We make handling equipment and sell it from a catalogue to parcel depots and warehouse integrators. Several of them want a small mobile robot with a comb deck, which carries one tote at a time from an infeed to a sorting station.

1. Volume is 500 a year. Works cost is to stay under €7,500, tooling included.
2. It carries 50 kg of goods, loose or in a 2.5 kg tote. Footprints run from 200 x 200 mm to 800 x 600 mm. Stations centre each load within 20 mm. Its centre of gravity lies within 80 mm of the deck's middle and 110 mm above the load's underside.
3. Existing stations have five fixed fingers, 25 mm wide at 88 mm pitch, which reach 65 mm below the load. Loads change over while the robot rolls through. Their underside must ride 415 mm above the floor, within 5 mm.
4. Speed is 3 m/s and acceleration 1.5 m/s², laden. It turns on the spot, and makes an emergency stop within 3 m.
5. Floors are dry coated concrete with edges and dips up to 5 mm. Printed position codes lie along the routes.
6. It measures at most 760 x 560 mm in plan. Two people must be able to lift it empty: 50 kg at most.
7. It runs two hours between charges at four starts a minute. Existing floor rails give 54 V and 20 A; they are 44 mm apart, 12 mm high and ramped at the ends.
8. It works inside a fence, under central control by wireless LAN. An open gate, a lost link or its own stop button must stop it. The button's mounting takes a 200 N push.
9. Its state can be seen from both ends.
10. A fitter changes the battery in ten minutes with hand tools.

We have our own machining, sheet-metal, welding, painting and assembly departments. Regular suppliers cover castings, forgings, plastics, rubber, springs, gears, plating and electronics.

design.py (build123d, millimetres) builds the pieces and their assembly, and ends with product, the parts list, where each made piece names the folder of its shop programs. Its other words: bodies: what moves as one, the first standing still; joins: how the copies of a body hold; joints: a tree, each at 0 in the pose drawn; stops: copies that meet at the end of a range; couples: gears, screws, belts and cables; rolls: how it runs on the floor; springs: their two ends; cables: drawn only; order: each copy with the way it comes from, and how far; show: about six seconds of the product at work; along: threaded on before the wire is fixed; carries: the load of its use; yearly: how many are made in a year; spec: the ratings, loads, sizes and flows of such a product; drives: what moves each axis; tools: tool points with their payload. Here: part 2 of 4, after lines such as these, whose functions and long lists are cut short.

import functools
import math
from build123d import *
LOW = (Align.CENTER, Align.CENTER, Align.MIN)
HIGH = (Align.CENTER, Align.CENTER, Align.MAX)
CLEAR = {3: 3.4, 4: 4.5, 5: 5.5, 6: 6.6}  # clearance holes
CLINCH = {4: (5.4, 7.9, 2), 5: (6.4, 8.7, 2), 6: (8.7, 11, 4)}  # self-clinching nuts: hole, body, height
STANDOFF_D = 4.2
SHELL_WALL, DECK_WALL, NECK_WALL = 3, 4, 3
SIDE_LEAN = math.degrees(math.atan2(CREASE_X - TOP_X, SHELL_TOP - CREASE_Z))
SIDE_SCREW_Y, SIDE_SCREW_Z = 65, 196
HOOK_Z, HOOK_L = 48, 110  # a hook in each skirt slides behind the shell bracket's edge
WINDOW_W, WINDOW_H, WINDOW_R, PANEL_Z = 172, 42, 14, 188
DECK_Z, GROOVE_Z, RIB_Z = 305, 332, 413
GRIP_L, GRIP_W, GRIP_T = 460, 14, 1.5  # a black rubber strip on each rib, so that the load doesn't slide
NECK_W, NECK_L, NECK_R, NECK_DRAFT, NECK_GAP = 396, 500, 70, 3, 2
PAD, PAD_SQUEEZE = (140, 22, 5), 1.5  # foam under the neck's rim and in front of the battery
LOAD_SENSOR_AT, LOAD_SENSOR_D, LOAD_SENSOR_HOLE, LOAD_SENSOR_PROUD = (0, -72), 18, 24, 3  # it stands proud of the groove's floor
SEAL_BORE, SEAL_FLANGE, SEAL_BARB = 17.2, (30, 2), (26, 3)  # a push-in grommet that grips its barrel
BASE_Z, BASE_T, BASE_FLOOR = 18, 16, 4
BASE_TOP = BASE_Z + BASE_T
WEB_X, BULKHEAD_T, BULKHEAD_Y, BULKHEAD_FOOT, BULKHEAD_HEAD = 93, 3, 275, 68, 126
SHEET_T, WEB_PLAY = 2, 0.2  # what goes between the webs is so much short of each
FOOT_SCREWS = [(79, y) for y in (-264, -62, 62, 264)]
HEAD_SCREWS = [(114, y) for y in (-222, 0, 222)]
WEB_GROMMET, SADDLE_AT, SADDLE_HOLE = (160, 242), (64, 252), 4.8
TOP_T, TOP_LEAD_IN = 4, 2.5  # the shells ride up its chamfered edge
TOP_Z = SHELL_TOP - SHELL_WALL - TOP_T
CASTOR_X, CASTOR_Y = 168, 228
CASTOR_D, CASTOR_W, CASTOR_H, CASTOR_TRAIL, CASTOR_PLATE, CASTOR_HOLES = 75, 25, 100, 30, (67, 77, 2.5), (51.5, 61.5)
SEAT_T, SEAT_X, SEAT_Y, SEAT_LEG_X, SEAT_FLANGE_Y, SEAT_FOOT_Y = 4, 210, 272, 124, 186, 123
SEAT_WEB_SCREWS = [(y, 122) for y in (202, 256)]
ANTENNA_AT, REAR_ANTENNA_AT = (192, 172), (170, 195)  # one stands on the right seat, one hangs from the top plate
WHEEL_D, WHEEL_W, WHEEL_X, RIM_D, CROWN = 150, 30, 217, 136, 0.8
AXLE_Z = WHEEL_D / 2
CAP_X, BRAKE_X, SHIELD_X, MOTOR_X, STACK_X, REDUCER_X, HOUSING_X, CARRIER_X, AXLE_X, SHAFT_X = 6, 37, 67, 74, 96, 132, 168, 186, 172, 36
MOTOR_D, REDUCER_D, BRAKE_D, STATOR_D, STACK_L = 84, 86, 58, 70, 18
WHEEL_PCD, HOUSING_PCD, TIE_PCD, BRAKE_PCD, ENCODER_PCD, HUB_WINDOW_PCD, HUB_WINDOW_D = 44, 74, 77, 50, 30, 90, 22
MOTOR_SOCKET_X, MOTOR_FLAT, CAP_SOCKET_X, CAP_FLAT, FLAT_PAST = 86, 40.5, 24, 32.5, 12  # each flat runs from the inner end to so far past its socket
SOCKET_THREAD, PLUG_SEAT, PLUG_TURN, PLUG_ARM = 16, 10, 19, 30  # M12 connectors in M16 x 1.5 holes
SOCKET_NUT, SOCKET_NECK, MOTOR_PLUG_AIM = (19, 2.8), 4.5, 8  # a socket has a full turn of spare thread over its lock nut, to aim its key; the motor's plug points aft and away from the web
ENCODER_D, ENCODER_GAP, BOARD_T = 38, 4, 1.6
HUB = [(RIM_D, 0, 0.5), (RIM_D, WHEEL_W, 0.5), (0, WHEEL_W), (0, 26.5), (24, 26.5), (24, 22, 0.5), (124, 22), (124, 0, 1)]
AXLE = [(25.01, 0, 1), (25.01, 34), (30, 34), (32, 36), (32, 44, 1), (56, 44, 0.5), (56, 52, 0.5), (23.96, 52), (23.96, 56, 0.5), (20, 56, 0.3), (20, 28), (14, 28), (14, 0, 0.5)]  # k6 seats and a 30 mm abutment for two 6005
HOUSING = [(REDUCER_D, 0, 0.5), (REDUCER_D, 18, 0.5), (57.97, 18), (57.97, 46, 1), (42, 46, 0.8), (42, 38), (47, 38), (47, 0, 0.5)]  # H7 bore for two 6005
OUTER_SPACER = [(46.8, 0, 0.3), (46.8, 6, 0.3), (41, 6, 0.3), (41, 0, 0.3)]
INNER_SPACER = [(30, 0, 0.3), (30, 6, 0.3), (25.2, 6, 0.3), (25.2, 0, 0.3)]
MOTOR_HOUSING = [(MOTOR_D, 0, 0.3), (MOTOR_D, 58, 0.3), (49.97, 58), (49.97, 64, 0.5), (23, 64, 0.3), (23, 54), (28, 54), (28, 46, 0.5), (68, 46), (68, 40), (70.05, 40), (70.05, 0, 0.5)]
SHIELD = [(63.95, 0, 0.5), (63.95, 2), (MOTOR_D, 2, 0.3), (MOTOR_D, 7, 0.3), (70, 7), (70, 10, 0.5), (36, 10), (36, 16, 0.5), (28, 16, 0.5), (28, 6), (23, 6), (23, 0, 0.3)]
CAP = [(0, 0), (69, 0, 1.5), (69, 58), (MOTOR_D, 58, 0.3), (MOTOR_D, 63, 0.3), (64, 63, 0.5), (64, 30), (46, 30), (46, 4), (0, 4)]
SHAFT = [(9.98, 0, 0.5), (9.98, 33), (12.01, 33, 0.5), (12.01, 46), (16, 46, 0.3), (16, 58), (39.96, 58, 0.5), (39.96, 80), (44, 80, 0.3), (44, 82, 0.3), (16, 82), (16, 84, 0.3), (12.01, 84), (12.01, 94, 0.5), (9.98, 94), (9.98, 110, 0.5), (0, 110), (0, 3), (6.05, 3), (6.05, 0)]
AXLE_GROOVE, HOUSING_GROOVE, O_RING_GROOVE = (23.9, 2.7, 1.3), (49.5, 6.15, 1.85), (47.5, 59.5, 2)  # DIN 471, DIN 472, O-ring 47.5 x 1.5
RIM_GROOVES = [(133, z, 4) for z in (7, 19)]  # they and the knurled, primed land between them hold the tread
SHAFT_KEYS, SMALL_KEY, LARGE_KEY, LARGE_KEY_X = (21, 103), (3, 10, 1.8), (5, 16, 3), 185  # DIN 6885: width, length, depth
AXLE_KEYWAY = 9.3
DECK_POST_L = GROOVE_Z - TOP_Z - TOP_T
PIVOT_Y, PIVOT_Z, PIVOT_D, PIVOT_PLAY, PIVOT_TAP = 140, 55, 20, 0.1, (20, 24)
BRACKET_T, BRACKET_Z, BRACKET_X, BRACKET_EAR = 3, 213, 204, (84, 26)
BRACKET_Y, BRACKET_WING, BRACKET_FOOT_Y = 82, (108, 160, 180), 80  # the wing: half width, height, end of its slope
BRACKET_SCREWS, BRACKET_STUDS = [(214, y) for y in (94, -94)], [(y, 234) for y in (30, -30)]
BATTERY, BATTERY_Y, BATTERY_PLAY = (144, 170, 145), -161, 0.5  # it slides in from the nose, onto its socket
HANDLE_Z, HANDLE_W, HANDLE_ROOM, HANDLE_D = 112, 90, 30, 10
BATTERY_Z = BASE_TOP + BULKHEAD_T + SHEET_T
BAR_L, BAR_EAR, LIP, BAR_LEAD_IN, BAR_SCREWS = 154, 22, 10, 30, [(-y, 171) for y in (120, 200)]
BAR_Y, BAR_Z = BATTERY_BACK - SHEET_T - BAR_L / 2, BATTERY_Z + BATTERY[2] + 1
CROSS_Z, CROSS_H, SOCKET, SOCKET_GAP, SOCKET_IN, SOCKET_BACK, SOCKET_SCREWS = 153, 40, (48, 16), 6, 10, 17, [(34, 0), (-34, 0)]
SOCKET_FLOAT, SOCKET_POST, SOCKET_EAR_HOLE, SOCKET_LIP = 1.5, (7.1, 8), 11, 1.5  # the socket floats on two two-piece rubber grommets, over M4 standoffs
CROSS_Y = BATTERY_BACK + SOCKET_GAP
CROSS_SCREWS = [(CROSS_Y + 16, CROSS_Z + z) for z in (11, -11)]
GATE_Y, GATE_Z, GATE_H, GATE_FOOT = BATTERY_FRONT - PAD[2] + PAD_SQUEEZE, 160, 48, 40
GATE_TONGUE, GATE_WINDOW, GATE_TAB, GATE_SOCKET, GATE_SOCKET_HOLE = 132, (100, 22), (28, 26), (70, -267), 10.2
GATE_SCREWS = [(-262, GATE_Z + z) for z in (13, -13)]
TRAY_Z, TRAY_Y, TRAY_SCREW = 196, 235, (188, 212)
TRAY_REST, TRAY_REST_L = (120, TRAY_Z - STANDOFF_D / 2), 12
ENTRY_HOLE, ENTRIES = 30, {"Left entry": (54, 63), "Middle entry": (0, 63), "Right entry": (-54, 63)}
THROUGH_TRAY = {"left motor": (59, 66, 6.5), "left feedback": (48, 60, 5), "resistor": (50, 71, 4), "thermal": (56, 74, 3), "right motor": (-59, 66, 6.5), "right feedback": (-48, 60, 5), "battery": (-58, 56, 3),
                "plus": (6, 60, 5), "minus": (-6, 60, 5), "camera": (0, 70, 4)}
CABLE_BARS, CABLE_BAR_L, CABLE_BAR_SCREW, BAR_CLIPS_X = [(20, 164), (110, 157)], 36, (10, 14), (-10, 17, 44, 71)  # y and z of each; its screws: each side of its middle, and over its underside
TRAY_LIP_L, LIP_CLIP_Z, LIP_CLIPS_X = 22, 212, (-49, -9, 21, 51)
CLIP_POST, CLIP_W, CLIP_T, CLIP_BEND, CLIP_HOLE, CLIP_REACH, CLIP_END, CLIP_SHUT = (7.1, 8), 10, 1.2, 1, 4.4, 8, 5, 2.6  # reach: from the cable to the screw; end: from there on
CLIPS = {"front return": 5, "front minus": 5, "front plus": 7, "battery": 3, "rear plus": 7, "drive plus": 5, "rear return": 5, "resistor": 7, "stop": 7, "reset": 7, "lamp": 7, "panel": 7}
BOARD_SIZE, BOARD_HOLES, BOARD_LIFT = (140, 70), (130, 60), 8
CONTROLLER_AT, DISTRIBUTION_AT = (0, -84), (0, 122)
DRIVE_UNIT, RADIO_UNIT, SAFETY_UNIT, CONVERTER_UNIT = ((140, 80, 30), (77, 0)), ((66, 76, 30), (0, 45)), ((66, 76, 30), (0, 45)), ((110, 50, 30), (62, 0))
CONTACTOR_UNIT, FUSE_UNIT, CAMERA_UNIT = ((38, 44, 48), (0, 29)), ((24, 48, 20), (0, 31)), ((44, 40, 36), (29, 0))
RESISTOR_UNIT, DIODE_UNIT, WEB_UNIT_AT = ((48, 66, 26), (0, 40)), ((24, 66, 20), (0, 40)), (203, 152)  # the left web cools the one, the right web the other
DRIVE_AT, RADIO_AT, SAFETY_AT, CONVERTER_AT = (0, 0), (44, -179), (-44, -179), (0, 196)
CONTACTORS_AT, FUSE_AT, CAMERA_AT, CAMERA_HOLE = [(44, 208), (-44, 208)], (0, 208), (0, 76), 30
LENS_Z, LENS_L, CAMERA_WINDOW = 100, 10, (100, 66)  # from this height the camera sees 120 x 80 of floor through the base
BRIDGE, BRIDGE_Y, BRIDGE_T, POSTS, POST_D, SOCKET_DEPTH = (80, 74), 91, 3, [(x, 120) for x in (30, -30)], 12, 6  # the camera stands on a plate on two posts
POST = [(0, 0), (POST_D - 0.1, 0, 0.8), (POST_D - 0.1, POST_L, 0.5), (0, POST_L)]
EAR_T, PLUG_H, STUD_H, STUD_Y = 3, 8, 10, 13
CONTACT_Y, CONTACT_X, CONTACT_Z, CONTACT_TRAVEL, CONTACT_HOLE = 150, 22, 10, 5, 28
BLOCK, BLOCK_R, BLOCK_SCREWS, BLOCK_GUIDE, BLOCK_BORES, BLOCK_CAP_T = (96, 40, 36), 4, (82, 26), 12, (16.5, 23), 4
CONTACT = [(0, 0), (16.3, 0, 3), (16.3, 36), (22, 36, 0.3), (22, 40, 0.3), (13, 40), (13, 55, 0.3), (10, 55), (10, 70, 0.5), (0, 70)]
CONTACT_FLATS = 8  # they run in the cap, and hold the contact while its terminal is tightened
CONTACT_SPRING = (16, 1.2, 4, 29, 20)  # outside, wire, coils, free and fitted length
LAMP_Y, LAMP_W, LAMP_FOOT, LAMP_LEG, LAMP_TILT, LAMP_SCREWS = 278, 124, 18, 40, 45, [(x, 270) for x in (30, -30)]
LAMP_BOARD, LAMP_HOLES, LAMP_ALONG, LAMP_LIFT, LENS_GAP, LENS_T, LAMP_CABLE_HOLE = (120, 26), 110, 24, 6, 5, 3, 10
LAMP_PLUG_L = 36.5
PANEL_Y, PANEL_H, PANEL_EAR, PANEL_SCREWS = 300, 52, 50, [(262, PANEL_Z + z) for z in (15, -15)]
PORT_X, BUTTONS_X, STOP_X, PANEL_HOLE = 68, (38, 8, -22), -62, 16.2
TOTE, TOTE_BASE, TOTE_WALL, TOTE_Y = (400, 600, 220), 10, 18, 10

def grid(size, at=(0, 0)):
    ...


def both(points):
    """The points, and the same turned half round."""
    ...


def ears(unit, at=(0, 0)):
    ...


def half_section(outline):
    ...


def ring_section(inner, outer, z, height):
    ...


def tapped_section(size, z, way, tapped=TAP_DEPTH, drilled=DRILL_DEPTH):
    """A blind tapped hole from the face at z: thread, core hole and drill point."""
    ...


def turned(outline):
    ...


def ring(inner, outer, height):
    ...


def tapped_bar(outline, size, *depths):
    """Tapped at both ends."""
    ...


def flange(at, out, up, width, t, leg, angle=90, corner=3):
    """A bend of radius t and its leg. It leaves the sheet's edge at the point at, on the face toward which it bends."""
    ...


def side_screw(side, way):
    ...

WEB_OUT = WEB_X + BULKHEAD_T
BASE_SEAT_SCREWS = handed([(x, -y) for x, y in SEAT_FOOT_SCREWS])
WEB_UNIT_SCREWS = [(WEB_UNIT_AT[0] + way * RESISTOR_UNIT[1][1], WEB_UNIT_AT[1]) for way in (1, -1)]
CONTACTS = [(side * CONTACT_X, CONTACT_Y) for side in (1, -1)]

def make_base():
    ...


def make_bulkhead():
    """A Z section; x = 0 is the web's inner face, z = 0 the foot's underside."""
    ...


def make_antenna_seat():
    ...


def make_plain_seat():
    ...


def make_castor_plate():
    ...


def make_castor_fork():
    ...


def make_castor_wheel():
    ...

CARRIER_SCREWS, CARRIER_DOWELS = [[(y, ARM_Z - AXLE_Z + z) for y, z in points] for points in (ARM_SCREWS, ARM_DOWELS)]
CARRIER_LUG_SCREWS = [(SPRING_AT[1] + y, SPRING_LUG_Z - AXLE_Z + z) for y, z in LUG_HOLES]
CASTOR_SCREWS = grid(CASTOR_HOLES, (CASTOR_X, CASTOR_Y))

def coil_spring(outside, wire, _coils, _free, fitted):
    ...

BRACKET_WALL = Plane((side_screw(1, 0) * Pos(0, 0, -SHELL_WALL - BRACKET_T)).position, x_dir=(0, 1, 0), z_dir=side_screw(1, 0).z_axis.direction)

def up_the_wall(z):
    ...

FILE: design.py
def make_shell_bracket():
    """It is drawn where it stands on the left side."""
    t, wall, (wide, wing, slope) = BRACKET_T, BRACKET_WALL, BRACKET_WING
    low, high = [up_the_wall(z + t * wall.z_dir.Z) for z in (BASE_TOP + 2 * t, BRACKET_Z - t)]
    at = lambda y, along: wall.from_local_coords((y, along, 0))
    leg_to = lambda x, along: (at(0, along) - wall.z_dir * t).X - x
    feet = [flange(at(way * (wide + BRACKET_FOOT_Y) / 2, low), -wall.y_dir, -wall.z_dir, wide - BRACKET_FOOT_Y, t, leg_to(BRACKET_X, low), 90 + SIDE_LEAN) for way in (1, -1)]
    roof = flange(at(0, high), wall.y_dir, -wall.z_dir, 2 * BRACKET_Y, t, leg_to(WEB_OUT + 2 * t, high), 90 - SIDE_LEAN)
    ear = flange((WEB_OUT + 2 * t, 0, BRACKET_Z + t), (-1, 0, 0), (0, 0, 1), BRACKET_EAR[0], t, BRACKET_EAR[1])
    half = [(wide, low), (wide, up_the_wall(wing)), (BRACKET_Y, up_the_wall(slope)), (BRACKET_Y, high)]
    with BuildPart() as bracket:
        with BuildSketch(wall):
            Polygon(*half, *[(-y, along) for y, along in half[::-1]], align=None)
            with Locations(*both([(SIDE_SCREW_Y, 0)])):
                Circle(CLINCH[5][0] / 2, mode=Mode.SUBTRACT)
        extrude(amount=t)
        add(feet + [roof, ear])
        with Locations(*[(x, y, BASE_TOP) for x, y in BRACKET_SCREWS]):
            Cylinder(CLEAR[6] / 2, t, align=LOW, mode=Mode.SUBTRACT)
        with Locations(*[Location((WEB_OUT, y, z), (0, 90, 0)) for y, z in BRACKET_STUDS]):
            Cylinder(CLEAR[6] / 2, t, align=LOW, mode=Mode.SUBTRACT)  # wide, for the tolerance of three bends
    return bracket.part


# ---- Drive: z runs outward along the axle, y is up
def make_hub():
    with BuildPart() as hub:
        revolve(half_section(HUB), Axis.Z)
        for root, z, width in RIM_GROOVES:
            revolve(ring_section(root, RIM_D + 1, z, width), Axis.Z, mode=Mode.SUBTRACT)
        with PolarLocations(WHEEL_PCD / 2, 6):
            Hole(CLEAR[6] / 2)
        with PolarLocations(HUB_WINDOW_PCD / 2, 6, 30):
            Hole(HUB_WINDOW_D / 2)
    return hub.part


def make_tread():
    with BuildPart() as tread:
        with BuildSketch(Plane.XZ):
            with BuildLine():
                edge = WHEEL_D / 2 - CROWN
                ThreePointArc((edge, 0.5), (WHEEL_D / 2, WHEEL_W / 2), (edge, WHEEL_W - 0.5))
                Polyline((edge, WHEEL_W - 0.5), (RIM_D / 2, WHEEL_W - 0.5), (RIM_D / 2, 0.5), (edge, 0.5))
            make_face()
        revolve(axis=Axis.Z)
        fillet(tread.edges().filter_by(GeomType.CIRCLE).filter_by(lambda rim: abs(rim.radius - edge) < 0.01), 2)
        for root, z, width in RIM_GROOVES:
            revolve(ring_section(root, RIM_D + 1, z, width), Axis.Z)
    return tread.part


def make_axle():
    with BuildPart() as axle:
        revolve(half_section(AXLE), Axis.Z)
        revolve(ring_section(AXLE_GROOVE[0], 26, *AXLE_GROOVE[1:]), Axis.Z, mode=Mode.SUBTRACT)
        Box(LARGE_KEY[0], AXLE_KEYWAY, AXLE[-2][1], align=(Align.CENTER, Align.MIN, Align.MIN), mode=Mode.SUBTRACT)
        with PolarLocations(WHEEL_PCD / 2, 6):
            Hole(6 / 2)
    return axle.part


def make_bearing_housing():
    with BuildPart() as housing:
        revolve(half_section(HOUSING), Axis.Z)
        revolve(ring_section(46, *HOUSING_GROOVE), Axis.Z, mode=Mode.SUBTRACT)
        with PolarLocations(HOUSING_PCD / 2, 4, 45):
            Hole(CLEAR[6] / 2)
    return housing.part


def make_outer_spacer():
    return turned(OUTER_SPACER)


def make_inner_spacer():
    return turned(INNER_SPACER)


def socket_seat(radius, z, depth):
    """What is cut away for a connector: a flat that runs out at the inner end, and the thread."""
    with BuildPart(mode=Mode.PRIVATE) as seat:
        with Locations((0, radius, 0)):
            Box(MOTOR_D, 5, z + FLAT_PAST, align=(Align.CENTER, Align.MIN, Align.MIN))
        with Locations(Location((0, radius, z), (-90, 0, 0))):
            Cylinder(SOCKET_THREAD / 2, depth, align=HIGH)
    return seat.part


def make_motor_housing():
    seat = socket_seat(MOTOR_FLAT, MOTOR_SOCKET_X - MOTOR_X, 10)
    with BuildPart() as housing:
        revolve(half_section(MOTOR_HOUSING), Axis.Z)
        revolve(ring_section(O_RING_GROOVE[0], 51, *O_RING_GROOVE[1:]), Axis.Z, mode=Mode.SUBTRACT)
        with PolarLocations(TIE_PCD / 2, 4, 45):
            Hole(CLEAR[4] / 2)
        add(seat, mode=Mode.SUBTRACT)
    return housing.part


def make_end_shield():
    with BuildPart() as shield:
        revolve(half_section(SHIELD), Axis.Z)
        with PolarLocations(TIE_PCD / 2, 4, 45):
            Hole(CLEAR[4] / 2)
        with PolarLocations(BRAKE_PCD / 2, 3, 30):
            Hole(3 / 2)
    return shield.part


def make_end_cap():
    seat = socket_seat(CAP_FLAT, CAP_SOCKET_X - CAP_X, 13)
    with BuildPart() as cap:
        revolve(half_section(CAP), Axis.Z)
        with PolarLocations(TIE_PCD / 2, 4, 45):
            Hole(CLEAR[4] / 2)
        add(seat, mode=Mode.SUBTRACT)
    return cap.part


def key_plane(z, radius, key):
    """The floor of a keyway on top of a shaft."""
    return Plane((0, radius - key[2], z), x_dir=(0, 0, 1), z_dir=(0, 1, 0))


def make_rotor_shaft():
    with BuildPart() as shaft:
        revolve(half_section(SHAFT), Axis.Z)
        with BuildSketch(*[key_plane(z, 5, SMALL_KEY) for z in SHAFT_KEYS]):
            SlotOverall(SMALL_KEY[1], SMALL_KEY[0])
        extrude(amount=SMALL_KEY[0], mode=Mode.SUBTRACT)
    return shaft.part


def make_key(key):
    with BuildPart() as piece:
        with BuildSketch():
            SlotOverall(key[1], key[0])
        extrude(amount=key[0])
    return piece.part


def make_stator():
    with BuildPart() as stator:
        revolve(half_section([(66, -5, 1.5), (66, 0), (STATOR_D, 0), (STATOR_D, STACK_L), (66, STACK_L), (66, STACK_L + 5, 1.5), (53.6, STACK_L + 5, 1.5), (53.6, STACK_L), (51, STACK_L), (51, 0), (53.6, 0), (53.6, -5, 1.5)]), Axis.Z)
        with PolarLocations(51 / 2, 18):
            Box(2.4, 1.2, STACK_L, align=LOW, mode=Mode.SUBTRACT)  # slot mouths
    return stator.part


def make_rotor():
    with BuildPart() as rotor:
        revolve(ring_section(40, 49.8, -2, STACK_L + 4), Axis.Z)
        with Locations((0, 0, -2)):
            with PolarLocations(49.8 / 2, 20):
                Box(5, 0.5, STACK_L + 4, align=LOW, mode=Mode.SUBTRACT)  # between the magnets
    return rotor.part


def make_reducer_case():
    long = HOUSING_X - REDUCER_X
    with BuildPart() as case:
        revolve(half_section([(REDUCER_D, 0, 0.5), (REDUCER_D, long, 0.5), (46.97, long), (46.97, long + 3, 0.5), (14.1, long + 3), (14.1, long - 2), (63.4, long - 2), (63.4, 14), (50, 14), (50, 0, 0.5)]), Axis.Z)
        with PolarLocations(TIE_PCD / 2, 4, 45):
            Cylinder(4 / 2, 15, align=LOW, mode=Mode.SUBTRACT)
        with Locations((0, 0, long)):
            with PolarLocations(HOUSING_PCD / 2, 4, 45):
                Cylinder(6 / 2, 13, align=HIGH, mode=Mode.SUBTRACT)
    return case.part


def make_reducer_sun():
    with BuildPart() as sun:
        revolve(half_section([(20, 1), (20, 16), (9, 16), (9, 28), (0, 28), (0, 14.5), (10, 14.5), (10, 1, 0.3)]), Axis.Z)
        Box(SMALL_KEY[0], 6.4, 14.5, align=(Align.CENTER, Align.MIN, Align.MIN), mode=Mode.SUBTRACT)
    return sun.part


def make_reducer_carrier():
    with BuildPart() as carrier:
        revolve(half_section([(0, 28.5), (58, 28.5), (58, 33.8), (13.98, 33.8), (13.98, 64, 0.5), (0, 64)]), Axis.Z)
        with Locations((0, 0, 16.5)):
            with PolarLocations(18, 3, 90):
                Cylinder(13.4, 11.5, align=LOW)  # planets on their pins
                Cylinder(4, 13, align=LOW)
        with BuildSketch(key_plane(LARGE_KEY_X - REDUCER_X, 7, LARGE_KEY)):
            SlotOverall(LARGE_KEY[1], LARGE_KEY[0])
        extrude(amount=LARGE_KEY[0], mode=Mode.SUBTRACT)
    return carrier.part


def make_brake_body():
    long = SHIELD_X - BRAKE_X
    with BuildPart() as body:
        revolve(half_section([(BRAKE_D, 0, 0.5), (BRAKE_D, long - 8), (19, long - 8), (19, 0)]), Axis.Z)  # coil and armature
        revolve(ring_section(19, BRAKE_D, long - 3, 3), Axis.Z)  # friction flange
        with PolarLocations(BRAKE_PCD / 2, 3, 30):
            Cylinder(3, long, align=LOW)
            Hole(CLEAR[3] / 2)
            Cylinder(3, 3.2, align=LOW, mode=Mode.SUBTRACT)
        with PolarLocations(ENCODER_PCD / 2, 2):
            Cylinder(3 / 2, 7, align=LOW, mode=Mode.SUBTRACT)
    return body.part


def make_brake_disc():
    long = SHIELD_X - BRAKE_X
    with BuildPart() as disc:
        revolve(half_section([(18, 13), (18, long - 7.7), (42, long - 7.7), (42, long - 3.3), (10, long - 3.3), (10, 13)]), Axis.Z)
        Box(SMALL_KEY[0], 6.4, long, align=(Align.CENTER, Align.MIN, Align.MIN), mode=Mode.SUBTRACT)
    return disc.part


def make_shaft_seal():
    return turned([(41.2, 0), (42, 0.7), (42, 6.3), (41.2, 7), (34.4, 7), (34.2, 5), (32, 2), (34.6, 0.4), (36.2, 1), (35.6, 5), (39, 5), (39, 0.4)])


def make_wave_washer():
    return ring(23, 27.6, 1)


def make_o_ring():
    with BuildPart() as o_ring:
        Torus(O_RING_GROOVE[0] / 2 + 0.75, 0.75)
    return o_ring.part


def make_circlip(groove, free_edge, t, gap):
    with BuildPart() as clip:
        with BuildSketch():
            Circle(max(groove, free_edge) / 2)
            Circle(min(groove, free_edge) / 2, mode=Mode.SUBTRACT)
            Rectangle(gap, groove, align=(Align.CENTER, Align.MAX), mode=Mode.SUBTRACT)
        extrude(amount=t)
    return clip.part


def make_drive_socket():
    """It is turned until its key points the right way, and then locked; z = 0 is the seat of its lock nut."""
    with BuildPart() as socket:
        with BuildSketch(Plane.XY.offset(SOCKET_NECK)):
            RegularPolygon(18 / 2, 6, major_radius=False)
        extrude(amount=4)
        revolve(half_section([(0, -5), (SOCKET_THREAD, -5, 0.6), (SOCKET_THREAD, SOCKET_NECK), (12, SOCKET_NECK), (12, PLUG_SEAT + 8, 0.5), (0, PLUG_SEAT + 8)]), Axis.Z)
    return socket.part


def make_drive_plug():
    """An angled plug, from the mouth of its ring; the cable leaves along y."""
    with BuildPart() as plug:
        revolve(half_section([(12, 0), (16, 0, 0.5), (16, 11, 0.5), (15, 11), (15, PLUG_TURN + 7.5, 3), (0, PLUG_TURN + 7.5), (0, 8), (12, 8)]), Axis.Z)
        with Locations(Location((0, 0, PLUG_TURN), (-90, 0, 0))):
            Cylinder(12 / 2, PLUG_ARM, align=LOW)
    return plug.part


def make_encoder_board():
    with BuildPart() as board:
        Cylinder(ENCODER_D / 2, BOARD_T, align=LOW)
        with PolarLocations(ENCODER_PCD / 2, 2):
            Hole(3.2 / 2)
    return board.part


# ---- Battery and electrics
def make_battery():
    with BuildPart() as battery:
        Box(*BATTERY, align=LOW)
        fillet(battery.edges(), 4)
        with Locations((0, BATTERY[1] / 2, CROSS_Z - BATTERY_Z)):
            Box(SOCKET[0] + 0.4, 2 * SOCKET_IN + 4, SOCKET[1] + 0.4, mode=Mode.SUBTRACT)  # its half of the drawer connector
        with BuildSketch(Pos(0, -BATTERY[1] / 2, HANDLE_Z - BATTERY_Z)):  # its bow handle
            RectangleRounded(HANDLE_W, 2 * (HANDLE_ROOM + HANDLE_D), 16)
            RectangleRounded(HANDLE_W - 2 * HANDLE_D, 2 * HANDLE_ROOM, 6, mode=Mode.SUBTRACT)
        extrude(amount=HANDLE_D / 2, both=True)
    return battery.part


def make_battery_socket():
    """z = 0 is the cross bar's face, z points into the battery."""
    with BuildPart() as socket:
        with Locations((0, 0, -SOCKET_BACK)):
            Box(*SOCKET, SOCKET_BACK + SOCKET_GAP + SOCKET_IN, align=LOW)
        chamfer(socket.edges().group_by(Axis.Z)[-1], 2)
        with BuildSketch(Plane.XY.offset(-SHEET_T - SOCKET_LIP)):
            RectangleRounded(2 * SOCKET_SCREWS[0][0] + 18, SOCKET[1] + 4, 3)
            with Locations(*SOCKET_SCREWS):
                Circle(SOCKET_EAR_HOLE / 2, mode=Mode.SUBTRACT)
        extrude(amount=-EAR_T)
    return socket.part


def make_battery_tray():
    """A floor, open to the nose, with three lips round the battery, and four tabs under the bulkheads' foot screws."""
    t, x, y = SHEET_T, BATTERY[0] / 2 + BATTERY_PLAY - SHEET_T, BATTERY[1] / 2 - SHEET_T
    tabs = [(side * sx, sy - BATTERY_Y) for sx, sy in FOOT_SCREWS[:2] for side in (1, -1)]
    lips = [flange((way * x, 0, t), (way, 0, 0), (0, 0, 1), 120, t, 16) for way in (1, -1)] + [flange((0, y, t), (0, 1, 0), (0, 0, 1), 100, t, 16)]
    with BuildPart() as tray:
        with BuildSketch():
            Rectangle(2 * x, 2 * y)
            with Locations(*[(tx - math.copysign(5, tx), ty - math.copysign(12, ty)) for tx, ty in tabs]):
                RectangleRounded(28, 42, 5)
            with Locations(*tabs):
                Circle(CLEAR[6] / 2, mode=Mode.SUBTRACT)
        extrude(amount=t)
        add(lips)
    return tray.part


CHANNEL_X = WEB_X - WEB_PLAY - SHEET_T  # the inner face of a flange that lies on a web


def channel(length, leg, up, holes, lips=False):
    """A sheet between the webs, lying on z = 0, with a flange on each; holes: (y, z) of their clinch nuts. Lips stiffen its free edges."""
    t, half = SHEET_T, CHANNEL_X - SHEET_T
    legs = [flange((side * half, 0, t * (up > 0)), (side, 0, 0), (0, 0, up), length, t, leg) for side in (1, -1)]
    legs += [flange((0, way * length / 2, t * (up > 0)), (0, way, 0), (0, 0, up), 2 * half - 4 * t, t, LIP) for way in (1, -1) if lips]
    with BuildPart(mode=Mode.PRIVATE) as piece:
        Box(2 * half, length, t, align=LOW)
        add(legs)
        with Locations(*[Location((side * WEB_X, y, z), (0, 90, 0)) for y, z in holes for side in (1, -1)]):
            Cylinder(CLINCH[5][0] / 2, 3 * t, mode=Mode.SUBTRACT)
    return piece.part


def make_battery_bar():
    """A roof over the battery, which doesn't touch it: one lip leads it in, the other stops it."""
    t, wide = SHEET_T, 2 * (CHANNEL_X - 3 * SHEET_T)
    blank = channel(BAR_L, BAR_EAR, -1, [(y - BAR_Y, z - BAR_Z) for y, z in BAR_SCREWS])
    lips = [flange((0, -BAR_L / 2, t), (0, -1, 0), (0, 0, 1), wide, t, LIP, BAR_LEAD_IN), flange((0, BAR_L / 2, 0), (0, 1, 0), (0, 0, -1), wide, t, LIP)]
    with BuildPart() as bar:
        add([blank] + lips)
    return bar.part


def make_cross_bar():
    """It carries the battery's socket."""
    blank = channel(CROSS_H, BAR_EAR, -1, [(z - CROSS_Z, CROSS_Y + SHEET_T - y) for y, z in CROSS_SCREWS], lips=True)
    with BuildPart() as bar:
        add(blank)
        Box(SOCKET[0] + 2 * SOCKET_FLOAT, SOCKET[1] + 2 * SOCKET_FLOAT, 3 * SHEET_T, mode=Mode.SUBTRACT)
        with Locations(*SOCKET_SCREWS):
            Hole(SOCKET_POST[0] / 2)
    return bar.part


def make_battery_gate():
    """It presses the battery onto its socket, and carries the front lamp and that lamp's socket; y runs down, z toward the battery."""
    t, top, foot, ahead = SHEET_T, -GATE_H / 2, GATE_Z - GATE_FOOT - 2 * SHEET_T, lambda y: y - GATE_Y + SHEET_T
    blank = channel(GATE_H, BAR_EAR, -1, [(GATE_Z - z, ahead(y)) for y, z in GATE_SCREWS])
    legs = [flange((0, foot, 0), (0, 1, 0), (0, 0, -1), GATE_TONGUE, t, -ahead(-LAMP_Y) - t), flange((GATE_SOCKET[0], top, 0), (0, -1, 0), (0, 0, -1), GATE_TAB[0], t, GATE_TAB[1])]
    with BuildPart() as gate:
        with BuildSketch():
            Rectangle(GATE_TONGUE, foot, align=(Align.CENTER, Align.MIN))
            with Locations((0, GATE_Z - HANDLE_Z)):
                RectangleRounded(*GATE_WINDOW, 6, mode=Mode.SUBTRACT)
        extrude(amount=t)
        add([blank] + legs)
        with Locations(*[Location((x, foot + t, ahead(-y)), (90, 0, 0)) for x, y in LAMP_SCREWS]):
            Cylinder(CLINCH[4][0] / 2, 3 * t, mode=Mode.SUBTRACT)
        with Locations(Location((GATE_SOCKET[0], top - t, ahead(GATE_SOCKET[1])), (90, 0, 0))):
            Cylinder(GATE_SOCKET_HOLE / 2, 3 * t, mode=Mode.SUBTRACT)
    return gate.part


def make_lamp_socket():
    """M8, front mount; z = 0 is its flange's seat."""
    return turned([(0, -15), (5.4, -15), (5.4, -12), (10, -12), (10, 0), (13, 0), (13, 3, 0.4), (8, 3), (8, -4), (0, -4)])


def make_lamp_plug():
    """M8, straight; z = 0 is its ring's shoulder."""
    return turned([(0, -6.5), (8, -6.5, 0.4), (8, 0), (10, 0), (10, 4.5), (12.5, 4.5), (12.5, LAMP_PLUG_L, 1), (0, LAMP_PLUG_L)])


def make_bridge_post():
    return tapped_bar(POST, 6)


def make_bridge():
    """It is drawn where it lies, seen from above."""
    with BuildPart() as bridge:
        with BuildSketch():
            with Locations((0, BRIDGE_Y)):
                RectangleRounded(*BRIDGE, 5)
            for points, d in (([CAMERA_AT], CAMERA_HOLE), (ears(CAMERA_UNIT, CAMERA_AT), CLINCH[4][0]), (POSTS, CLEAR[6])):
                with Locations(*points):
                    Circle(d / 2, mode=Mode.SUBTRACT)
        extrude(amount=BRIDGE_T)
    return bridge.part


def make_foam_pad():
    with BuildPart() as pad:
        with BuildSketch():
            RectangleRounded(*PAD[:2], 3)
        extrude(amount=PAD[2])
    return pad.part


TRAY_UNIT_SCREWS = ears(DRIVE_UNIT, DRIVE_AT) + ears(RADIO_UNIT, RADIO_AT) + ears(SAFETY_UNIT, SAFETY_AT) + ears(CONVERTER_UNIT, CONVERTER_AT)
BOARD_SCREWS = grid(BOARD_HOLES, CONTROLLER_AT) + grid(BOARD_HOLES, DISTRIBUTION_AT)


# The front face of the tray's lip; its z points at the tail
TRAY_LIP = Location(Plane((0, TRAY_Y + SHEET_T, LIP_CLIP_Z), x_dir=(1, 0, 0), z_dir=(0, 1, 0)))


def make_electronics_tray():
    blank = channel(2 * TRAY_Y, BAR_EAR, 1, [(way * TRAY_SCREW[0], TRAY_SCREW[1] - TRAY_Z) for way in (1, -1)])
    lip = flange((0, TRAY_Y, SHEET_T), (0, 1, 0), (0, 0, 1), 2 * (CHANNEL_X - 3 * SHEET_T), SHEET_T, TRAY_LIP_L)
    with BuildPart() as tray:
        add([blank, lip])
        for points, d in ((TRAY_UNIT_SCREWS, CLINCH[4][0]), (BOARD_SCREWS, STANDOFF_D), (ENTRIES.values(), ENTRY_HOLE)):
            with Locations(*points):
                Hole(d / 2)
        with Locations(*[Pos(x, 0, -TRAY_Z) * TRAY_LIP for x in LIP_CLIPS_X]):
            Cylinder(CLIP_POST[0] / 2, 3 * SHEET_T, mode=Mode.SUBTRACT)
    return tray.part


def make_cable_bar():
    blank = channel(CABLE_BAR_L, BAR_EAR, 1, [(way * CABLE_BAR_SCREW[0], CABLE_BAR_SCREW[1]) for way in (1, -1)])
    with BuildPart() as bar:
        add(blank)
        with Locations(*[(x, 0) for x in BAR_CLIPS_X]):
            Hole(CLIP_POST[0] / 2)
    return bar.part


@functools.cache
def make_clip(d):
    """A P-clip, shut. It lies on z = 0, the cable runs along y, and the screw stands at +x."""
    loop, bend, screw = (d + CLIP_T) / 2, CLIP_BEND + CLIP_T / 2, d / 2 + CLIP_REACH  # loop and bend: to the middle of the band
    lower, middle, upper = CLIP_T / 2, d / 2 + CLIP_T, CLIP_SHUT - CLIP_T / 2
    fall = math.degrees(math.asin((middle - upper - bend) / (loop + bend)))
    knee = (loop + bend) * math.cos(math.radians(fall))
    with BuildPart() as clip:
        with BuildLine(Plane.XZ) as path:
            Line((screw + CLIP_END, lower), (0, lower))
            CenterArc((0, middle), loop, -90, -270 - fall)
            CenterArc((knee, upper + bend), bend, 180 - fall, 90 + fall)
            Line((knee, upper), (screw + CLIP_END, upper))
        with BuildSketch(Plane((screw + CLIP_END, 0, lower), x_dir=(0, 1, 0), z_dir=(-1, 0, 0))):
            Rectangle(CLIP_W, CLIP_T)
        sweep(path=path.line)
        with Locations((screw, 0)):
            Hole(CLIP_HOLE / 2)
        fillet(clip.edges().filter_by(Axis.Z).group_by(Axis.X)[-1], 0.4 * CLIP_W)
    return clip.part

def board(size, holes, t=BOARD_T, hole=3.2):
    with BuildPart(mode=Mode.PRIVATE) as plate:
        with BuildSketch():
            RectangleRounded(*size, 3)
            with Locations(*holes):
                Circle(hole / 2, mode=Mode.SUBTRACT)
        extrude(amount=t)
    return plate.part


def make_controller_board():
    return board(BOARD_SIZE, grid(BOARD_HOLES))


def make_distribution_board():
    return board(BOARD_SIZE, grid(BOARD_HOLES))


def make_lamp_board():
    return board(LAMP_BOARD, both([(LAMP_HOLES / 2, 0)]))


def make_lens():
    return board(LAMP_BOARD, both([(LAMP_HOLES / 2, 0)]), LENS_T, CLEAR[3])


# Plugs of the bought units and of the boards, from each one's middle
DRIVE_PLUGS = {"left motor": (56, 6), "right motor": (-56, 6), "left feedback": (36, 14), "right feedback": (-36, 14), "plus": (11, 18), "minus": (-11, 18), "CAN": (22, -28), "STO": (-40, -28),
               "resistor": (44, -10), "brakes": (-28, -6)}
RADIO_PLUGS = {"front antenna": (-20, -24), "rear antenna": (20, -24), "network": (14, 24), "heartbeat": (-20, 0), "restart": (-20, 13)}
SAFETY_PLUGS = {"heartbeat": (20, 0), "restart": (20, 13), "STO": (4, 26), "supply": (-22, 26), "stop": (-22, -24)}
CONVERTER_PLUGS = {"minus": (-11, 10), "supply": (44, -6)}
RESISTOR_PLUGS, CAMERA_PLUG = {"resistor": (10, -24), "thermal": (-10, -24)}, (0, -5)
CONTROLLER_PLUGS = {"supply": (48, 27), "drive": (24, 27), "load": (0, 27), "camera": (-20, 27), "battery": (-45, 27), "radio": (48, -27), "front lamp": (0, -27), "rear lamp": (-30, -27), "panel": (24, -27)}
DISTRIBUTION_PLUGS = {"supply": (44, 26), "main coil": (20, 26), "battery": (4, 26), "charge coil": (-20, 26), "charger": (-44, 26), "panel": (-56, 8),
                      "controller": (44, -26), "thermal": (16, -26), "brakes": (-20, -26), "safety": (-44, -26)}
ENCODER_PLUGS, ENCODER_PLUG_H = {"feedback": (0, 9), "brake": (0, -13)}, 6


def cased(unit, plugs=(), studs=False):
    """A bought unit: its case on a plate with two ears, and its keyed plugs or terminal studs on top."""
    (w, l, h), (x, y) = unit
    with BuildPart(mode=Mode.PRIVATE) as case:
        Box(w, l, h, align=LOW)
        fillet(case.edges().filter_by(Axis.Z), 3)
        chamfer(case.edges().group_by(Axis.Z)[-1], 1)
        with BuildSketch():
            SlotCenterPoint((0, 0), (x, y), 12)
            with Locations(*ears(unit)):
                Circle(CLEAR[4] / 2, mode=Mode.SUBTRACT)
        extrude(amount=EAR_T)
        for px, py in plugs:
            with Locations((px, py, h)):
                Box(16, 11, PLUG_H, align=LOW)
        if studs:
            with BuildSketch(Plane.XY.offset(h)):
                with Locations((0, STUD_Y), (0, -STUD_Y)):
                    RegularPolygon(5.5, 6)
            extrude(amount=STUD_H)
    return case.part


def make_servo_drive():
    return cased(DRIVE_UNIT, DRIVE_PLUGS.values())


def make_radio():
    return cased(RADIO_UNIT, RADIO_PLUGS.values())


def make_safety_module():
    return cased(SAFETY_UNIT, SAFETY_PLUGS.values())


def make_converter():
    return cased(CONVERTER_UNIT, CONVERTER_PLUGS.values())


def make_contactor():
    return cased(CONTACTOR_UNIT, studs=True)


def make_fuse_block():
    return cased(FUSE_UNIT, [(0, 0)], studs=True)


def make_brake_resistor():
    return cased(RESISTOR_UNIT, RESISTOR_PLUGS.values())


def make_blocking_diode():
    return cased(DIODE_UNIT, studs=True)


def make_camera():
    case = cased(CAMERA_UNIT, [CAMERA_PLUG])
    with BuildPart() as camera:
        add(case)
        Cylinder(CAMERA_HOLE / 2 - 1, LENS_L, align=HIGH)  # lens with its ring light
    return camera.part


def make_load_sensor():
    """An M18 barrel with a smooth front; z = 0 is the face of its upper nut that bears on the top plate."""
    high = DECK_POST_L + LOAD_SENSOR_PROUD
    with BuildPart() as sensor:
        revolve(half_section([(0, -16), (LOAD_SENSOR_D, -16), (LOAD_SENSOR_D, high, 1), (0, high)]), Axis.Z)
        with BuildSketch():
            RegularPolygon(12, 6, major_radius=False)
        extrude(amount=4)
    return sensor.part


def make_antenna():
    return turned([(0, -12), (6, -12), (6, 0), (20, 0), (20, 16, 2), (10, 16), (8, 110, 2), (0, 110)])


def make_strap():
    with BuildPart() as strap:
        with BuildSketch(Plane.YZ):
            Polygon((-8, 0), (-8, -1.5), (8, -1.5), (30, -BASE_Z), (32, -BASE_Z), (9, 0), align=None)
        extrude(amount=8, both=True)
        Hole(CLEAR[4] / 2)
    return strap.part


def make_contact_block():
    with BuildPart() as block:
        with BuildSketch():
            RectangleRounded(*BLOCK[:2], BLOCK_R)
            with Locations(*grid(BLOCK_SCREWS)):
                Circle(CLEAR[4] / 2, mode=Mode.SUBTRACT)
        extrude(amount=BLOCK[2])
        with Locations(*[(x, 0, BLOCK[2]) for x, _ in CONTACTS]):
            CounterBoreHole(BLOCK_BORES[0] / 2, BLOCK_BORES[1] / 2, BLOCK[2] - BLOCK_GUIDE)
    return block.part


def make_contact_cap():
    with BuildSketch() as stem:
        Circle(CONTACT[-2][0] / 2 + 0.3)
        Rectangle(BLOCK[1], CONTACT_FLATS + 0.6, mode=Mode.INTERSECT)
    with BuildPart() as cap:
        with BuildSketch():
            RectangleRounded(*BLOCK[:2], BLOCK_R)
            with Locations(*grid(BLOCK_SCREWS)):
                Circle(CLEAR[4] / 2, mode=Mode.SUBTRACT)
            with Locations(*[(x, 0) for x, _ in CONTACTS]):
                add(stem.sketch, mode=Mode.SUBTRACT)
        extrude(amount=BLOCK_CAP_T)
    return cap.part


def make_contact():
    with BuildPart() as contact:
        revolve(half_section(CONTACT), Axis.Z)
        revolve(tapped_section(5, CONTACT[-1][1], -1), Axis.Z, mode=Mode.SUBTRACT)
        with Locations(*[(0, way * (CONTACT_FLATS + 4) / 2, CONTACT[-3][1]) for way in (1, -1)]):
            Box(20, 4, 20, align=LOW, mode=Mode.SUBTRACT)
    return contact.part


def make_contact_spring():
    return coil_spring(*CONTACT_SPRING)


def make_ring_terminal():
    with BuildPart() as terminal:
        with BuildSketch():
            SlotCenterToCenter(10, 9.5)
        extrude(amount=1)
        with Locations(Location((7, 0, 3.4), (0, 90, 0))):
            Cylinder(3.4, 13, align=LOW)
        with Locations((-5, 0)):
            Hole(5.3 / 2)
    return terminal.part


# The underside of the lamp bracket's leg, from the foot's bend; its z points down and out at the floor
LAMP_FACE = Pos(0, 0, 2 * SHEET_T) * Rot(LAMP_TILT, 0, 0) * Pos(0, LAMP_ALONG, -2 * SHEET_T) * Rot(180, 0, 0)
LAMP_POSTS = [Pos(side * LAMP_HOLES / 2, 0) for side in (1, -1)]


def make_lamp_bracket():
    leg = flange((0, 0, SHEET_T), (0, 1, 0), (0, 0, 1), LAMP_W, SHEET_T, LAMP_LEG, LAMP_TILT)
    with BuildPart() as bracket:
        Box(LAMP_W, LAMP_FOOT, SHEET_T, align=(Align.CENTER, Align.MAX, Align.MIN))
        fillet(bracket.edges().filter_by(Axis.Z).group_by(Axis.Y)[0], 3)
        add(leg)
        with Locations(*[(x, y - LAMP_Y) for x, y in LAMP_SCREWS]):
            Hole(CLEAR[4] / 2)
        with Locations(*[LAMP_FACE * post for post in LAMP_POSTS]):
            Cylinder(STANDOFF_D / 2, 3 * SHEET_T, mode=Mode.SUBTRACT)
        with Locations(LAMP_FACE):
            Cylinder(LAMP_CABLE_HOLE / 2, 3 * SHEET_T, mode=Mode.SUBTRACT)
    return bracket.part


def make_control_panel():
    blank = channel(PANEL_H, PANEL_EAR - 2 * SHEET_T, -1, [(z - PANEL_Z, y - PANEL_Y + SHEET_T) for y, z in PANEL_SCREWS], lips=True)
    with BuildPart() as panel:
        add(blank)
        with Locations(*[(x, 0) for x in (PORT_X, *BUTTONS_X, STOP_X)]):
            Hole(PANEL_HOLE / 2)
    return panel.part


def make_button_body():
    return turned([(0, -33), (9, -33), (9, -26), (14, -26), (14, -15), (16, -15), (16, 0), (18, 0), (18, 2, 0.6), (12.2, 2), (12.2, -3), (0, -3)])


def make_button_cap():
    return turned([(0, -0.5), (12, -0.5), (12, 2.3, 0.3), (0, 2.3)])


def make_stop_body():
    return turned([(0, -34), (12, -34), (12, -28), (15.5, -28), (15.5, -10), (16, -10), (16, 0), (34, 0), (34, 2, 0.5), (20, 3), (20, 9, 1), (13.3, 9), (13.3, 1), (0, 1)])


def make_stop_head():
    with BuildPart() as head:
        revolve(half_section([(0, 5), (13, 5), (13, 13.5), (30, 13.5, 1), (30, 27), (0, 27)]), Axis.Z)
        fillet(head.edges().group_by(Axis.Z)[-1], 6)
    return head.part


def make_service_port():
    return turned([(0, -22), (14, -22), (14, -10), (16, -10), (16, 0), (19, 0), (19, 2), (12, 2), (12, 13, 1), (0, 13)])


def make_grommet(hole, t, bore, outside, lip):
    return turned([(outside, -lip, 0.6), (outside, 0), (hole, 0), (hole, t), (outside, t), (outside, t + lip, 0.6), (bore, t + lip, 0.4), (bore, -lip, 0.4)])


def make_socket_grommet():
    """One half; z = 0 is the back of its flange."""
    high = SOCKET_LIP + EAR_T / 2
    return turned([(14, 0, 0.4), (14, SOCKET_LIP), (SOCKET_EAR_HOLE, SOCKET_LIP), (SOCKET_EAR_HOLE, high, 0.4), (SOCKET_POST[0], high), (SOCKET_POST[0], 0, 0.4)])


def make_sensor_seal():
    """z = 0 is the underside of the groove's floor."""
    (across, thick), (barb, long), hole = SEAL_FLANGE, SEAL_BARB, LOAD_SENSOR_HOLE
    return turned([(hole - 1, -long), (barb, 0), (hole, 0), (hole, DECK_WALL), (across, DECK_WALL), (across, DECK_WALL + thick, 0.6), (SEAL_BORE, DECK_WALL + thick, 0.4), (SEAL_BORE, -long, 0.8)])


def make_cable_entry(at):
    plug = turned([(0, -2.2), (ENTRY_HOLE + 7, -2.2, 0.6), (ENTRY_HOLE + 7, 0), (ENTRY_HOLE, 0), (ENTRY_HOLE, SHEET_T), (ENTRY_HOLE + 7, SHEET_T), (ENTRY_HOLE + 7, SHEET_T + 2.2, 0.6), (0, SHEET_T + 2.2)])
    with BuildPart() as entry:
        add(plug)
        for x, y, d in THROUGH_TRAY.values():
            if math.dist(at, (x, y)) < ENTRY_HOLE / 2:
                with Locations((x - at[0], y - at[1])):
                    Hole(d / 2)
    return entry.part


def make_wire_saddle():
    """z = 0 is the web's inner face, and the barb points through it."""
    with BuildPart() as saddle:
        with BuildSketch(Plane.XZ):
            with Locations((0, -10.5)):
                RectangleRounded(28, 21, 3)
                RectangleRounded(25, 18, 1.5, mode=Mode.SUBTRACT)
        extrude(amount=2.5, both=True)
        revolve(half_section([(0, 0), (SADDLE_HOLE - 0.1, 0), (SADDLE_HOLE - 0.1, BULKHEAD_T), (SADDLE_HOLE + 1, BULKHEAD_T), (3, BULKHEAD_T + 4), (0, BULKHEAD_T + 4)]), Axis.Z)
    return saddle.part


def make_tote():
    w, l, h = TOTE
    with BuildPart() as tote:
        with BuildSketch(Plane.XY.offset(TOTE_BASE)):
            RectangleRounded(w, l, 12)
        extrude(amount=h - TOTE_BASE)
        Box(w - 2 * TOTE_WALL - 4, l - 2 * TOTE_WALL - 4, TOTE_BASE, align=LOW)
        with BuildSketch(Plane.XY.offset(TOTE_BASE + 4)):
            RectangleRounded(w - 2 * TOTE_WALL, l - 2 * TOTE_WALL, 6)
        extrude(amount=h, mode=Mode.SUBTRACT)
        for turn, half, fields in ((0, l, [(0, 200)]), (180, l, [(0, 200)]), (90, w, [(0, 196), (-184, 140), (184, 140)]), (270, w, [(0, 196), (-184, 140), (184, 140)])):
            wall = Plane.XZ.rotated((0, 0, turn)).offset(half / 2)
            with BuildSketch(wall):  # sunk fields between the ribs
                for x, width in fields:
                    with Locations((x, 112)):
                        RectangleRounded(width, 152, 5)
            extrude(amount=-6, mode=Mode.SUBTRACT)
            with BuildSketch(wall):  # hand grips
                with Locations((0, h - 20), (0, 25)):
                    SlotOverall(118, 14)
                with Locations(*grid((w + l - half - 60, 90), (0, h - 70))):  # holes in the corner posts
                    Circle(4)
            extrude(amount=-13, mode=Mode.SUBTRACT)
        with Locations(*[(x, y, h) for x, y in grid((w - 110, l - TOTE_WALL))], *[Location((x, y, h), (0, 0, 90)) for x, y in grid((w - TOTE_WALL, l - 240))]):
            Box(30, 6, 10, align=HIGH, mode=Mode.SUBTRACT)  # slots for a lid
    return tote.part


# ---- Fasteners
def make_screw(standard, size, length):
    """ISO4762 socket, ISO7380 button or ISO10642 countersunk head."""
    shank = [(0, -length), (size, -length, size / 10)]
    if standard == "ISO4762":
        head, high = {3: 5.5, 4: 7, 5: 8.5, 6: 10}[size], size
        outline = shank + [(size, 0), (head, 0), (head, high, size / 10), (0, high)]
    elif standard == "ISO7380":
        head, high = {3: 5.7, 4: 7.6, 5: 9.5, 6: 10.5, 10: 17.5}[size], 0.55 * size
        outline = shank + [(size, 0), (head, 0), (head, 0.15 * high), (0.85 * head, 0.55 * high), (0.8 * size, high), (0, high)]
    else:
        high, outline = 0, shank + [(size, -0.62 * size), (2.24 * size, 0), (0, 0)]
    with BuildPart() as screw:
        revolve(half_section(outline), Axis.Z)
        with BuildSketch(Plane.XY.offset(high)):
            RegularPolygon({3: 2.5, 4: 3, 5: 4, 6: 5}[size] / 2 if standard == "ISO4762" else {3: 2, 4: 2.5, 5: 3, 6: 4, 10: 6}[size] / 2, 6, major_radius=False)
        extrude(amount=-0.4 * size, mode=Mode.SUBTRACT)
    return screw.part


def make_clinch_nut(size):
    hole, body, high = CLINCH[size]
    return turned([(hole, -0.9), (hole, 0), (body, 0), (body, high), (size, high), (size, -0.9)])


def make_nut(size, flats, high):
    with BuildPart() as nut:
        with BuildSketch():
            RegularPolygon(flats / 2, 6, major_radius=False)
            Circle(size / 2, mode=Mode.SUBTRACT)
        extrude(amount=high)
    return nut.part


def make_lock_nut():
    """ISO7040 M5."""
    plain = make_nut(5, 8, 4.7)
    with BuildPart() as nut:
        add(plain)
        revolve(half_section([(7.5, 4.7), (7.5, 6.2, 0.5), (5, 6.2), (5, 4.7)]), Axis.Z)
    return nut.part


# ---- Places
UNDER = Rot(180, 0, 0)
SIDES = [Rot(0, 0, 0), Rot(0, 0, 180)]  # left, right
CASTORS = [(1, 1), (-1, 1), (-1, -1), (1, -1)]  # side and end: the rockers' first, then the seats'
LAMP_FEET = [side * Pos(0, LAMP_Y, z) for side, z in zip(SIDES, (BASE_TOP, GATE_FOOT + SHEET_T))]  # rear, front
LAMPS = [foot * LAMP_FACE for foot in LAMP_FEET]
PANEL = Location(Plane((0, PANEL_Y, PANEL_Z), x_dir=(1, 0, 0), z_dir=(0, 1, 0)))
BOARD_Z = TRAY_Z + BOARD_LIFT
CONTACT_TOP = CONTACT_Z + CONTACT[-1][1]


def on_axle(station, points=((0, 0),), turn=Rot()):
    """Places on both drives, left first."""
    return [side * Location(Plane((station, 0, AXLE_Z), x_dir=(0, 1, 0), z_dir=(1, 0, 0))) * Pos(x, y) * turn for side in SIDES for x, y in points]


def flat(points, z, turn=Rot()):
    return [Pos(x, y, z) * turn for x, y in points]


def on_webs(points, x, outward=1):
    """Places at (y, z) on both bulkheads, x from the middle, that look outward or inward."""
    return [Location((side * x, y, z), (0, 90 * side * outward, 0)) for side in (1, -1) for y, z in points]


def on_castors(points, z, turn=Rot(), corners=CASTORS):
    return [Pos(side * x, way * y, z) * turn for side, way in corners for x, y in points]


PIVOT = [(PIVOT_Y, PIVOT_Z)]
ROCKER_SCREWS, ROCKER_DOWELS, ROCKER_LUG_SCREWS = [[(y, AXLE_Z + z) for y, z in points] for points in (CARRIER_SCREWS, CARRIER_DOWELS, CARRIER_LUG_SCREWS)]
SEAT_WEB = [(-y, z) for y, z in SEAT_WEB_SCREWS]
TRAY_SCREWS, TRAY_RESTS = [[(way * y, z) for way in (1, -1)] for y, z in (TRAY_SCREW, TRAY_REST)]
SIDE_SCREWS = [side_screw(side, way) for side in (1, -1) for way in (1, -1)]
HOOKS = [side * Location(BRACKET_WALL) * Pos(way * BRACKET_WING[0], up_the_wall(HOOK_Z) + HOOK_L / 2, BRACKET_T) * Rot(-90, 0, 0) * Rot(0, 90 - 90 * way, 0) for side in SIDES for way in (1, -1)]
CROSS_BAR, GATE = [Location(Plane((0, y, z), x_dir=(1, 0, 0), z_dir=(0, way, 0))) for y, z, way in ((CROSS_Y, CROSS_Z, -1), (GATE_Y, GATE_Z, 1))]
SOCKET_POSTS = [CROSS_BAR * Pos(*at) * UNDER for at in SOCKET_SCREWS]
LAMP_SOCKET_Z = GATE_Z + GATE_H / 2 + 2 * SHEET_T
RESISTOR, DIODE = on_webs([WEB_UNIT_AT], WEB_X, -1)
DRIVE_SOCKETS = [(MOTOR_SOCKET_X, MOTOR_FLAT), (CAP_SOCKET_X, CAP_FLAT)]
MOTOR_PLUGS, FEEDBACK_PLUGS = [[Pos(side * x, 0, AXLE_Z + radius + PLUG_SEAT) * Rot(0, 0, side * aim) for side in (1, -1)] for (x, radius), aim in zip(DRIVE_SOCKETS, (MOTOR_PLUG_AIM, 0))]
CABLE_BAR_PLACES = [Pos(0, y, z) * side for (y, z), side in zip(CABLE_BARS, SIDES[::-1])]  # the front one is turned half round
CLIP_POSTS = [bar * Pos(x, 0) for bar in CABLE_BAR_PLACES for x in BAR_CLIPS_X] + [TRAY_LIP * Pos(x, 0) for x in LIP_CLIPS_X]
CLIP_PLACES = {name: post * Pos(-d / 2 - CLIP_REACH, 0, CLIP_POST[1]) for (name, d), post in zip(CLIPS.items(), CLIP_POSTS)}
CLIPS_OF = {size: [CLIP_PLACES[name] for name, d in CLIPS.items() if d == size] for size in set(CLIPS.values())}
NECK_PADS = [Rot(0, 0, turn) * Pos(0, across / 2 + 1 - PAD[1] / 2, TOP_Z + TOP_T) for turn, across in zip((0, 90, 180, 270), (NECK_L, NECK_W) * 2)]
LOAD_Z, UP = RIB_Z + GRIP_T, Rot(-90, 0, 0)

if __name__ == "__main__":
    screw, clinch_nut = functools.cache(make_screw), functools.cache(make_clinch_nut)
    copies = lambda places, piece: [place * piece for place in places]
    assembly = Compound(children=[
        Pos(0, 0, BASE_Z) * make_base(),  # Base plate-1
        *copies([side * Pos(WEB_X, 0, BASE_TOP) for side in SIDES], make_bulkhead()),  # Bulkhead
        *copies(flat([(side * x, y) for side in (1, -1) for x, y in FOOT_SCREWS[2:]], BASE_TOP + BULKHEAD_T), screw("ISO4762", 6, 16)),  # Rear foot screw
        *copies(flat([(side * x, y) for side in (1, -1) for x, y in FOOT_SCREWS[:2]], BATTERY_Z), screw("ISO4762", 6, 16)),  # Front foot screw
        *copies(on_webs(SEAT_WEB, WEB_X, -1), clinch_nut(6)),  # Web nut
        *copies(flat(both(HEAD_SCREWS), TOP_Z - BULKHEAD_T, UNDER), clinch_nut(6)),  # Head nut
        *copies([Location((side * WEB_X, side * WEB_GROMMET[0], WEB_GROMMET[1]), (0, 90 * side, 0)) for side in (1, -1)], make_grommet(20, BULKHEAD_T, 12, 23, 2)),  # Web grommet
        *copies(on_webs([(way * SADDLE_AT[0], SADDLE_AT[1]) for way in (1, -1)], WEB_X), make_wire_saddle()),  # Wire saddle
        *copies(on_webs(BRACKET_STUDS, WEB_X), turned([(0, 0), (5, 0), (5, 15, 0.6), (0, 15)])),  # Web stud
        *copies(on_webs(TRAY_RESTS, WEB_OUT, -1), ring(3, STANDOFF_D, TRAY_REST_L)),  # Tray rest
        *copies(on_webs(WEB_UNIT_SCREWS, WEB_OUT), clinch_nut(4)),  # Web unit nut
        RESISTOR * make_brake_resistor(),  # Brake resistor-1
        DIODE * make_blocking_diode(),  # Blocking diode-1
        *copies(on_webs(WEB_UNIT_SCREWS, WEB_X - EAR_T, -1), screw("ISO4762", 4, 10)),  # Web unit screw
        SIDES[1] * Pos(CASTOR_X, CASTOR_Y, CASTOR_H) * make_antenna_seat(),  # Antenna seat-1
        SIDES[1] * Pos(-CASTOR_X, CASTOR_Y, CASTOR_H) * make_plain_seat(),  # Plain seat-1
        *copies(on_castors(CASTOR_SCREWS, CASTOR_H + SEAT_T, corners=CASTORS[2:]), clinch_nut(6)),  # Seat nut
        *copies(on_webs(SEAT_WEB, WEB_OUT + SEAT_T), screw("ISO4762", 6, 12)),  # Seat web screw
        *copies(flat(BASE_SEAT_SCREWS, BASE_TOP + SEAT_T), screw("ISO4762", 6, 16)),  # Seat foot screw
        *copies(on_castors([(CASTOR_X, CASTOR_Y)], CASTOR_H), make_castor_plate()),  # Castor plate
        *copies(on_castors([(CASTOR_X, CASTOR_Y)], CASTOR_H), make_castor_fork()),  # Castor fork
        *copies(on_castors([(CASTOR_X, CASTOR_Y)], CASTOR_D / 2, Pos(0, CASTOR_TRAIL) * Rot(0, 90, 0)), make_castor_wheel()),  # Castor wheel
        *copies(on_castors(CASTOR_SCREWS, CASTOR_H - CASTOR_PLATE[2], UNDER), screw("ISO7380", 6, 12)),  # Castor screw
        *copies([Pos(*REAR_ANTENNA_AT, TOP_Z) * UNDER, SIDES[1] * Pos(*ANTENNA_AT, CASTOR_H + SEAT_T)], make_antenna()),  # Antenna
        *copies([Pos(*REAR_ANTENNA_AT, TOP_Z + TOP_T), SIDES[1] * Pos(*ANTENNA_AT, CASTOR_H) * UNDER], make_nut(6, 10, 5.2)),  # Antenna nut
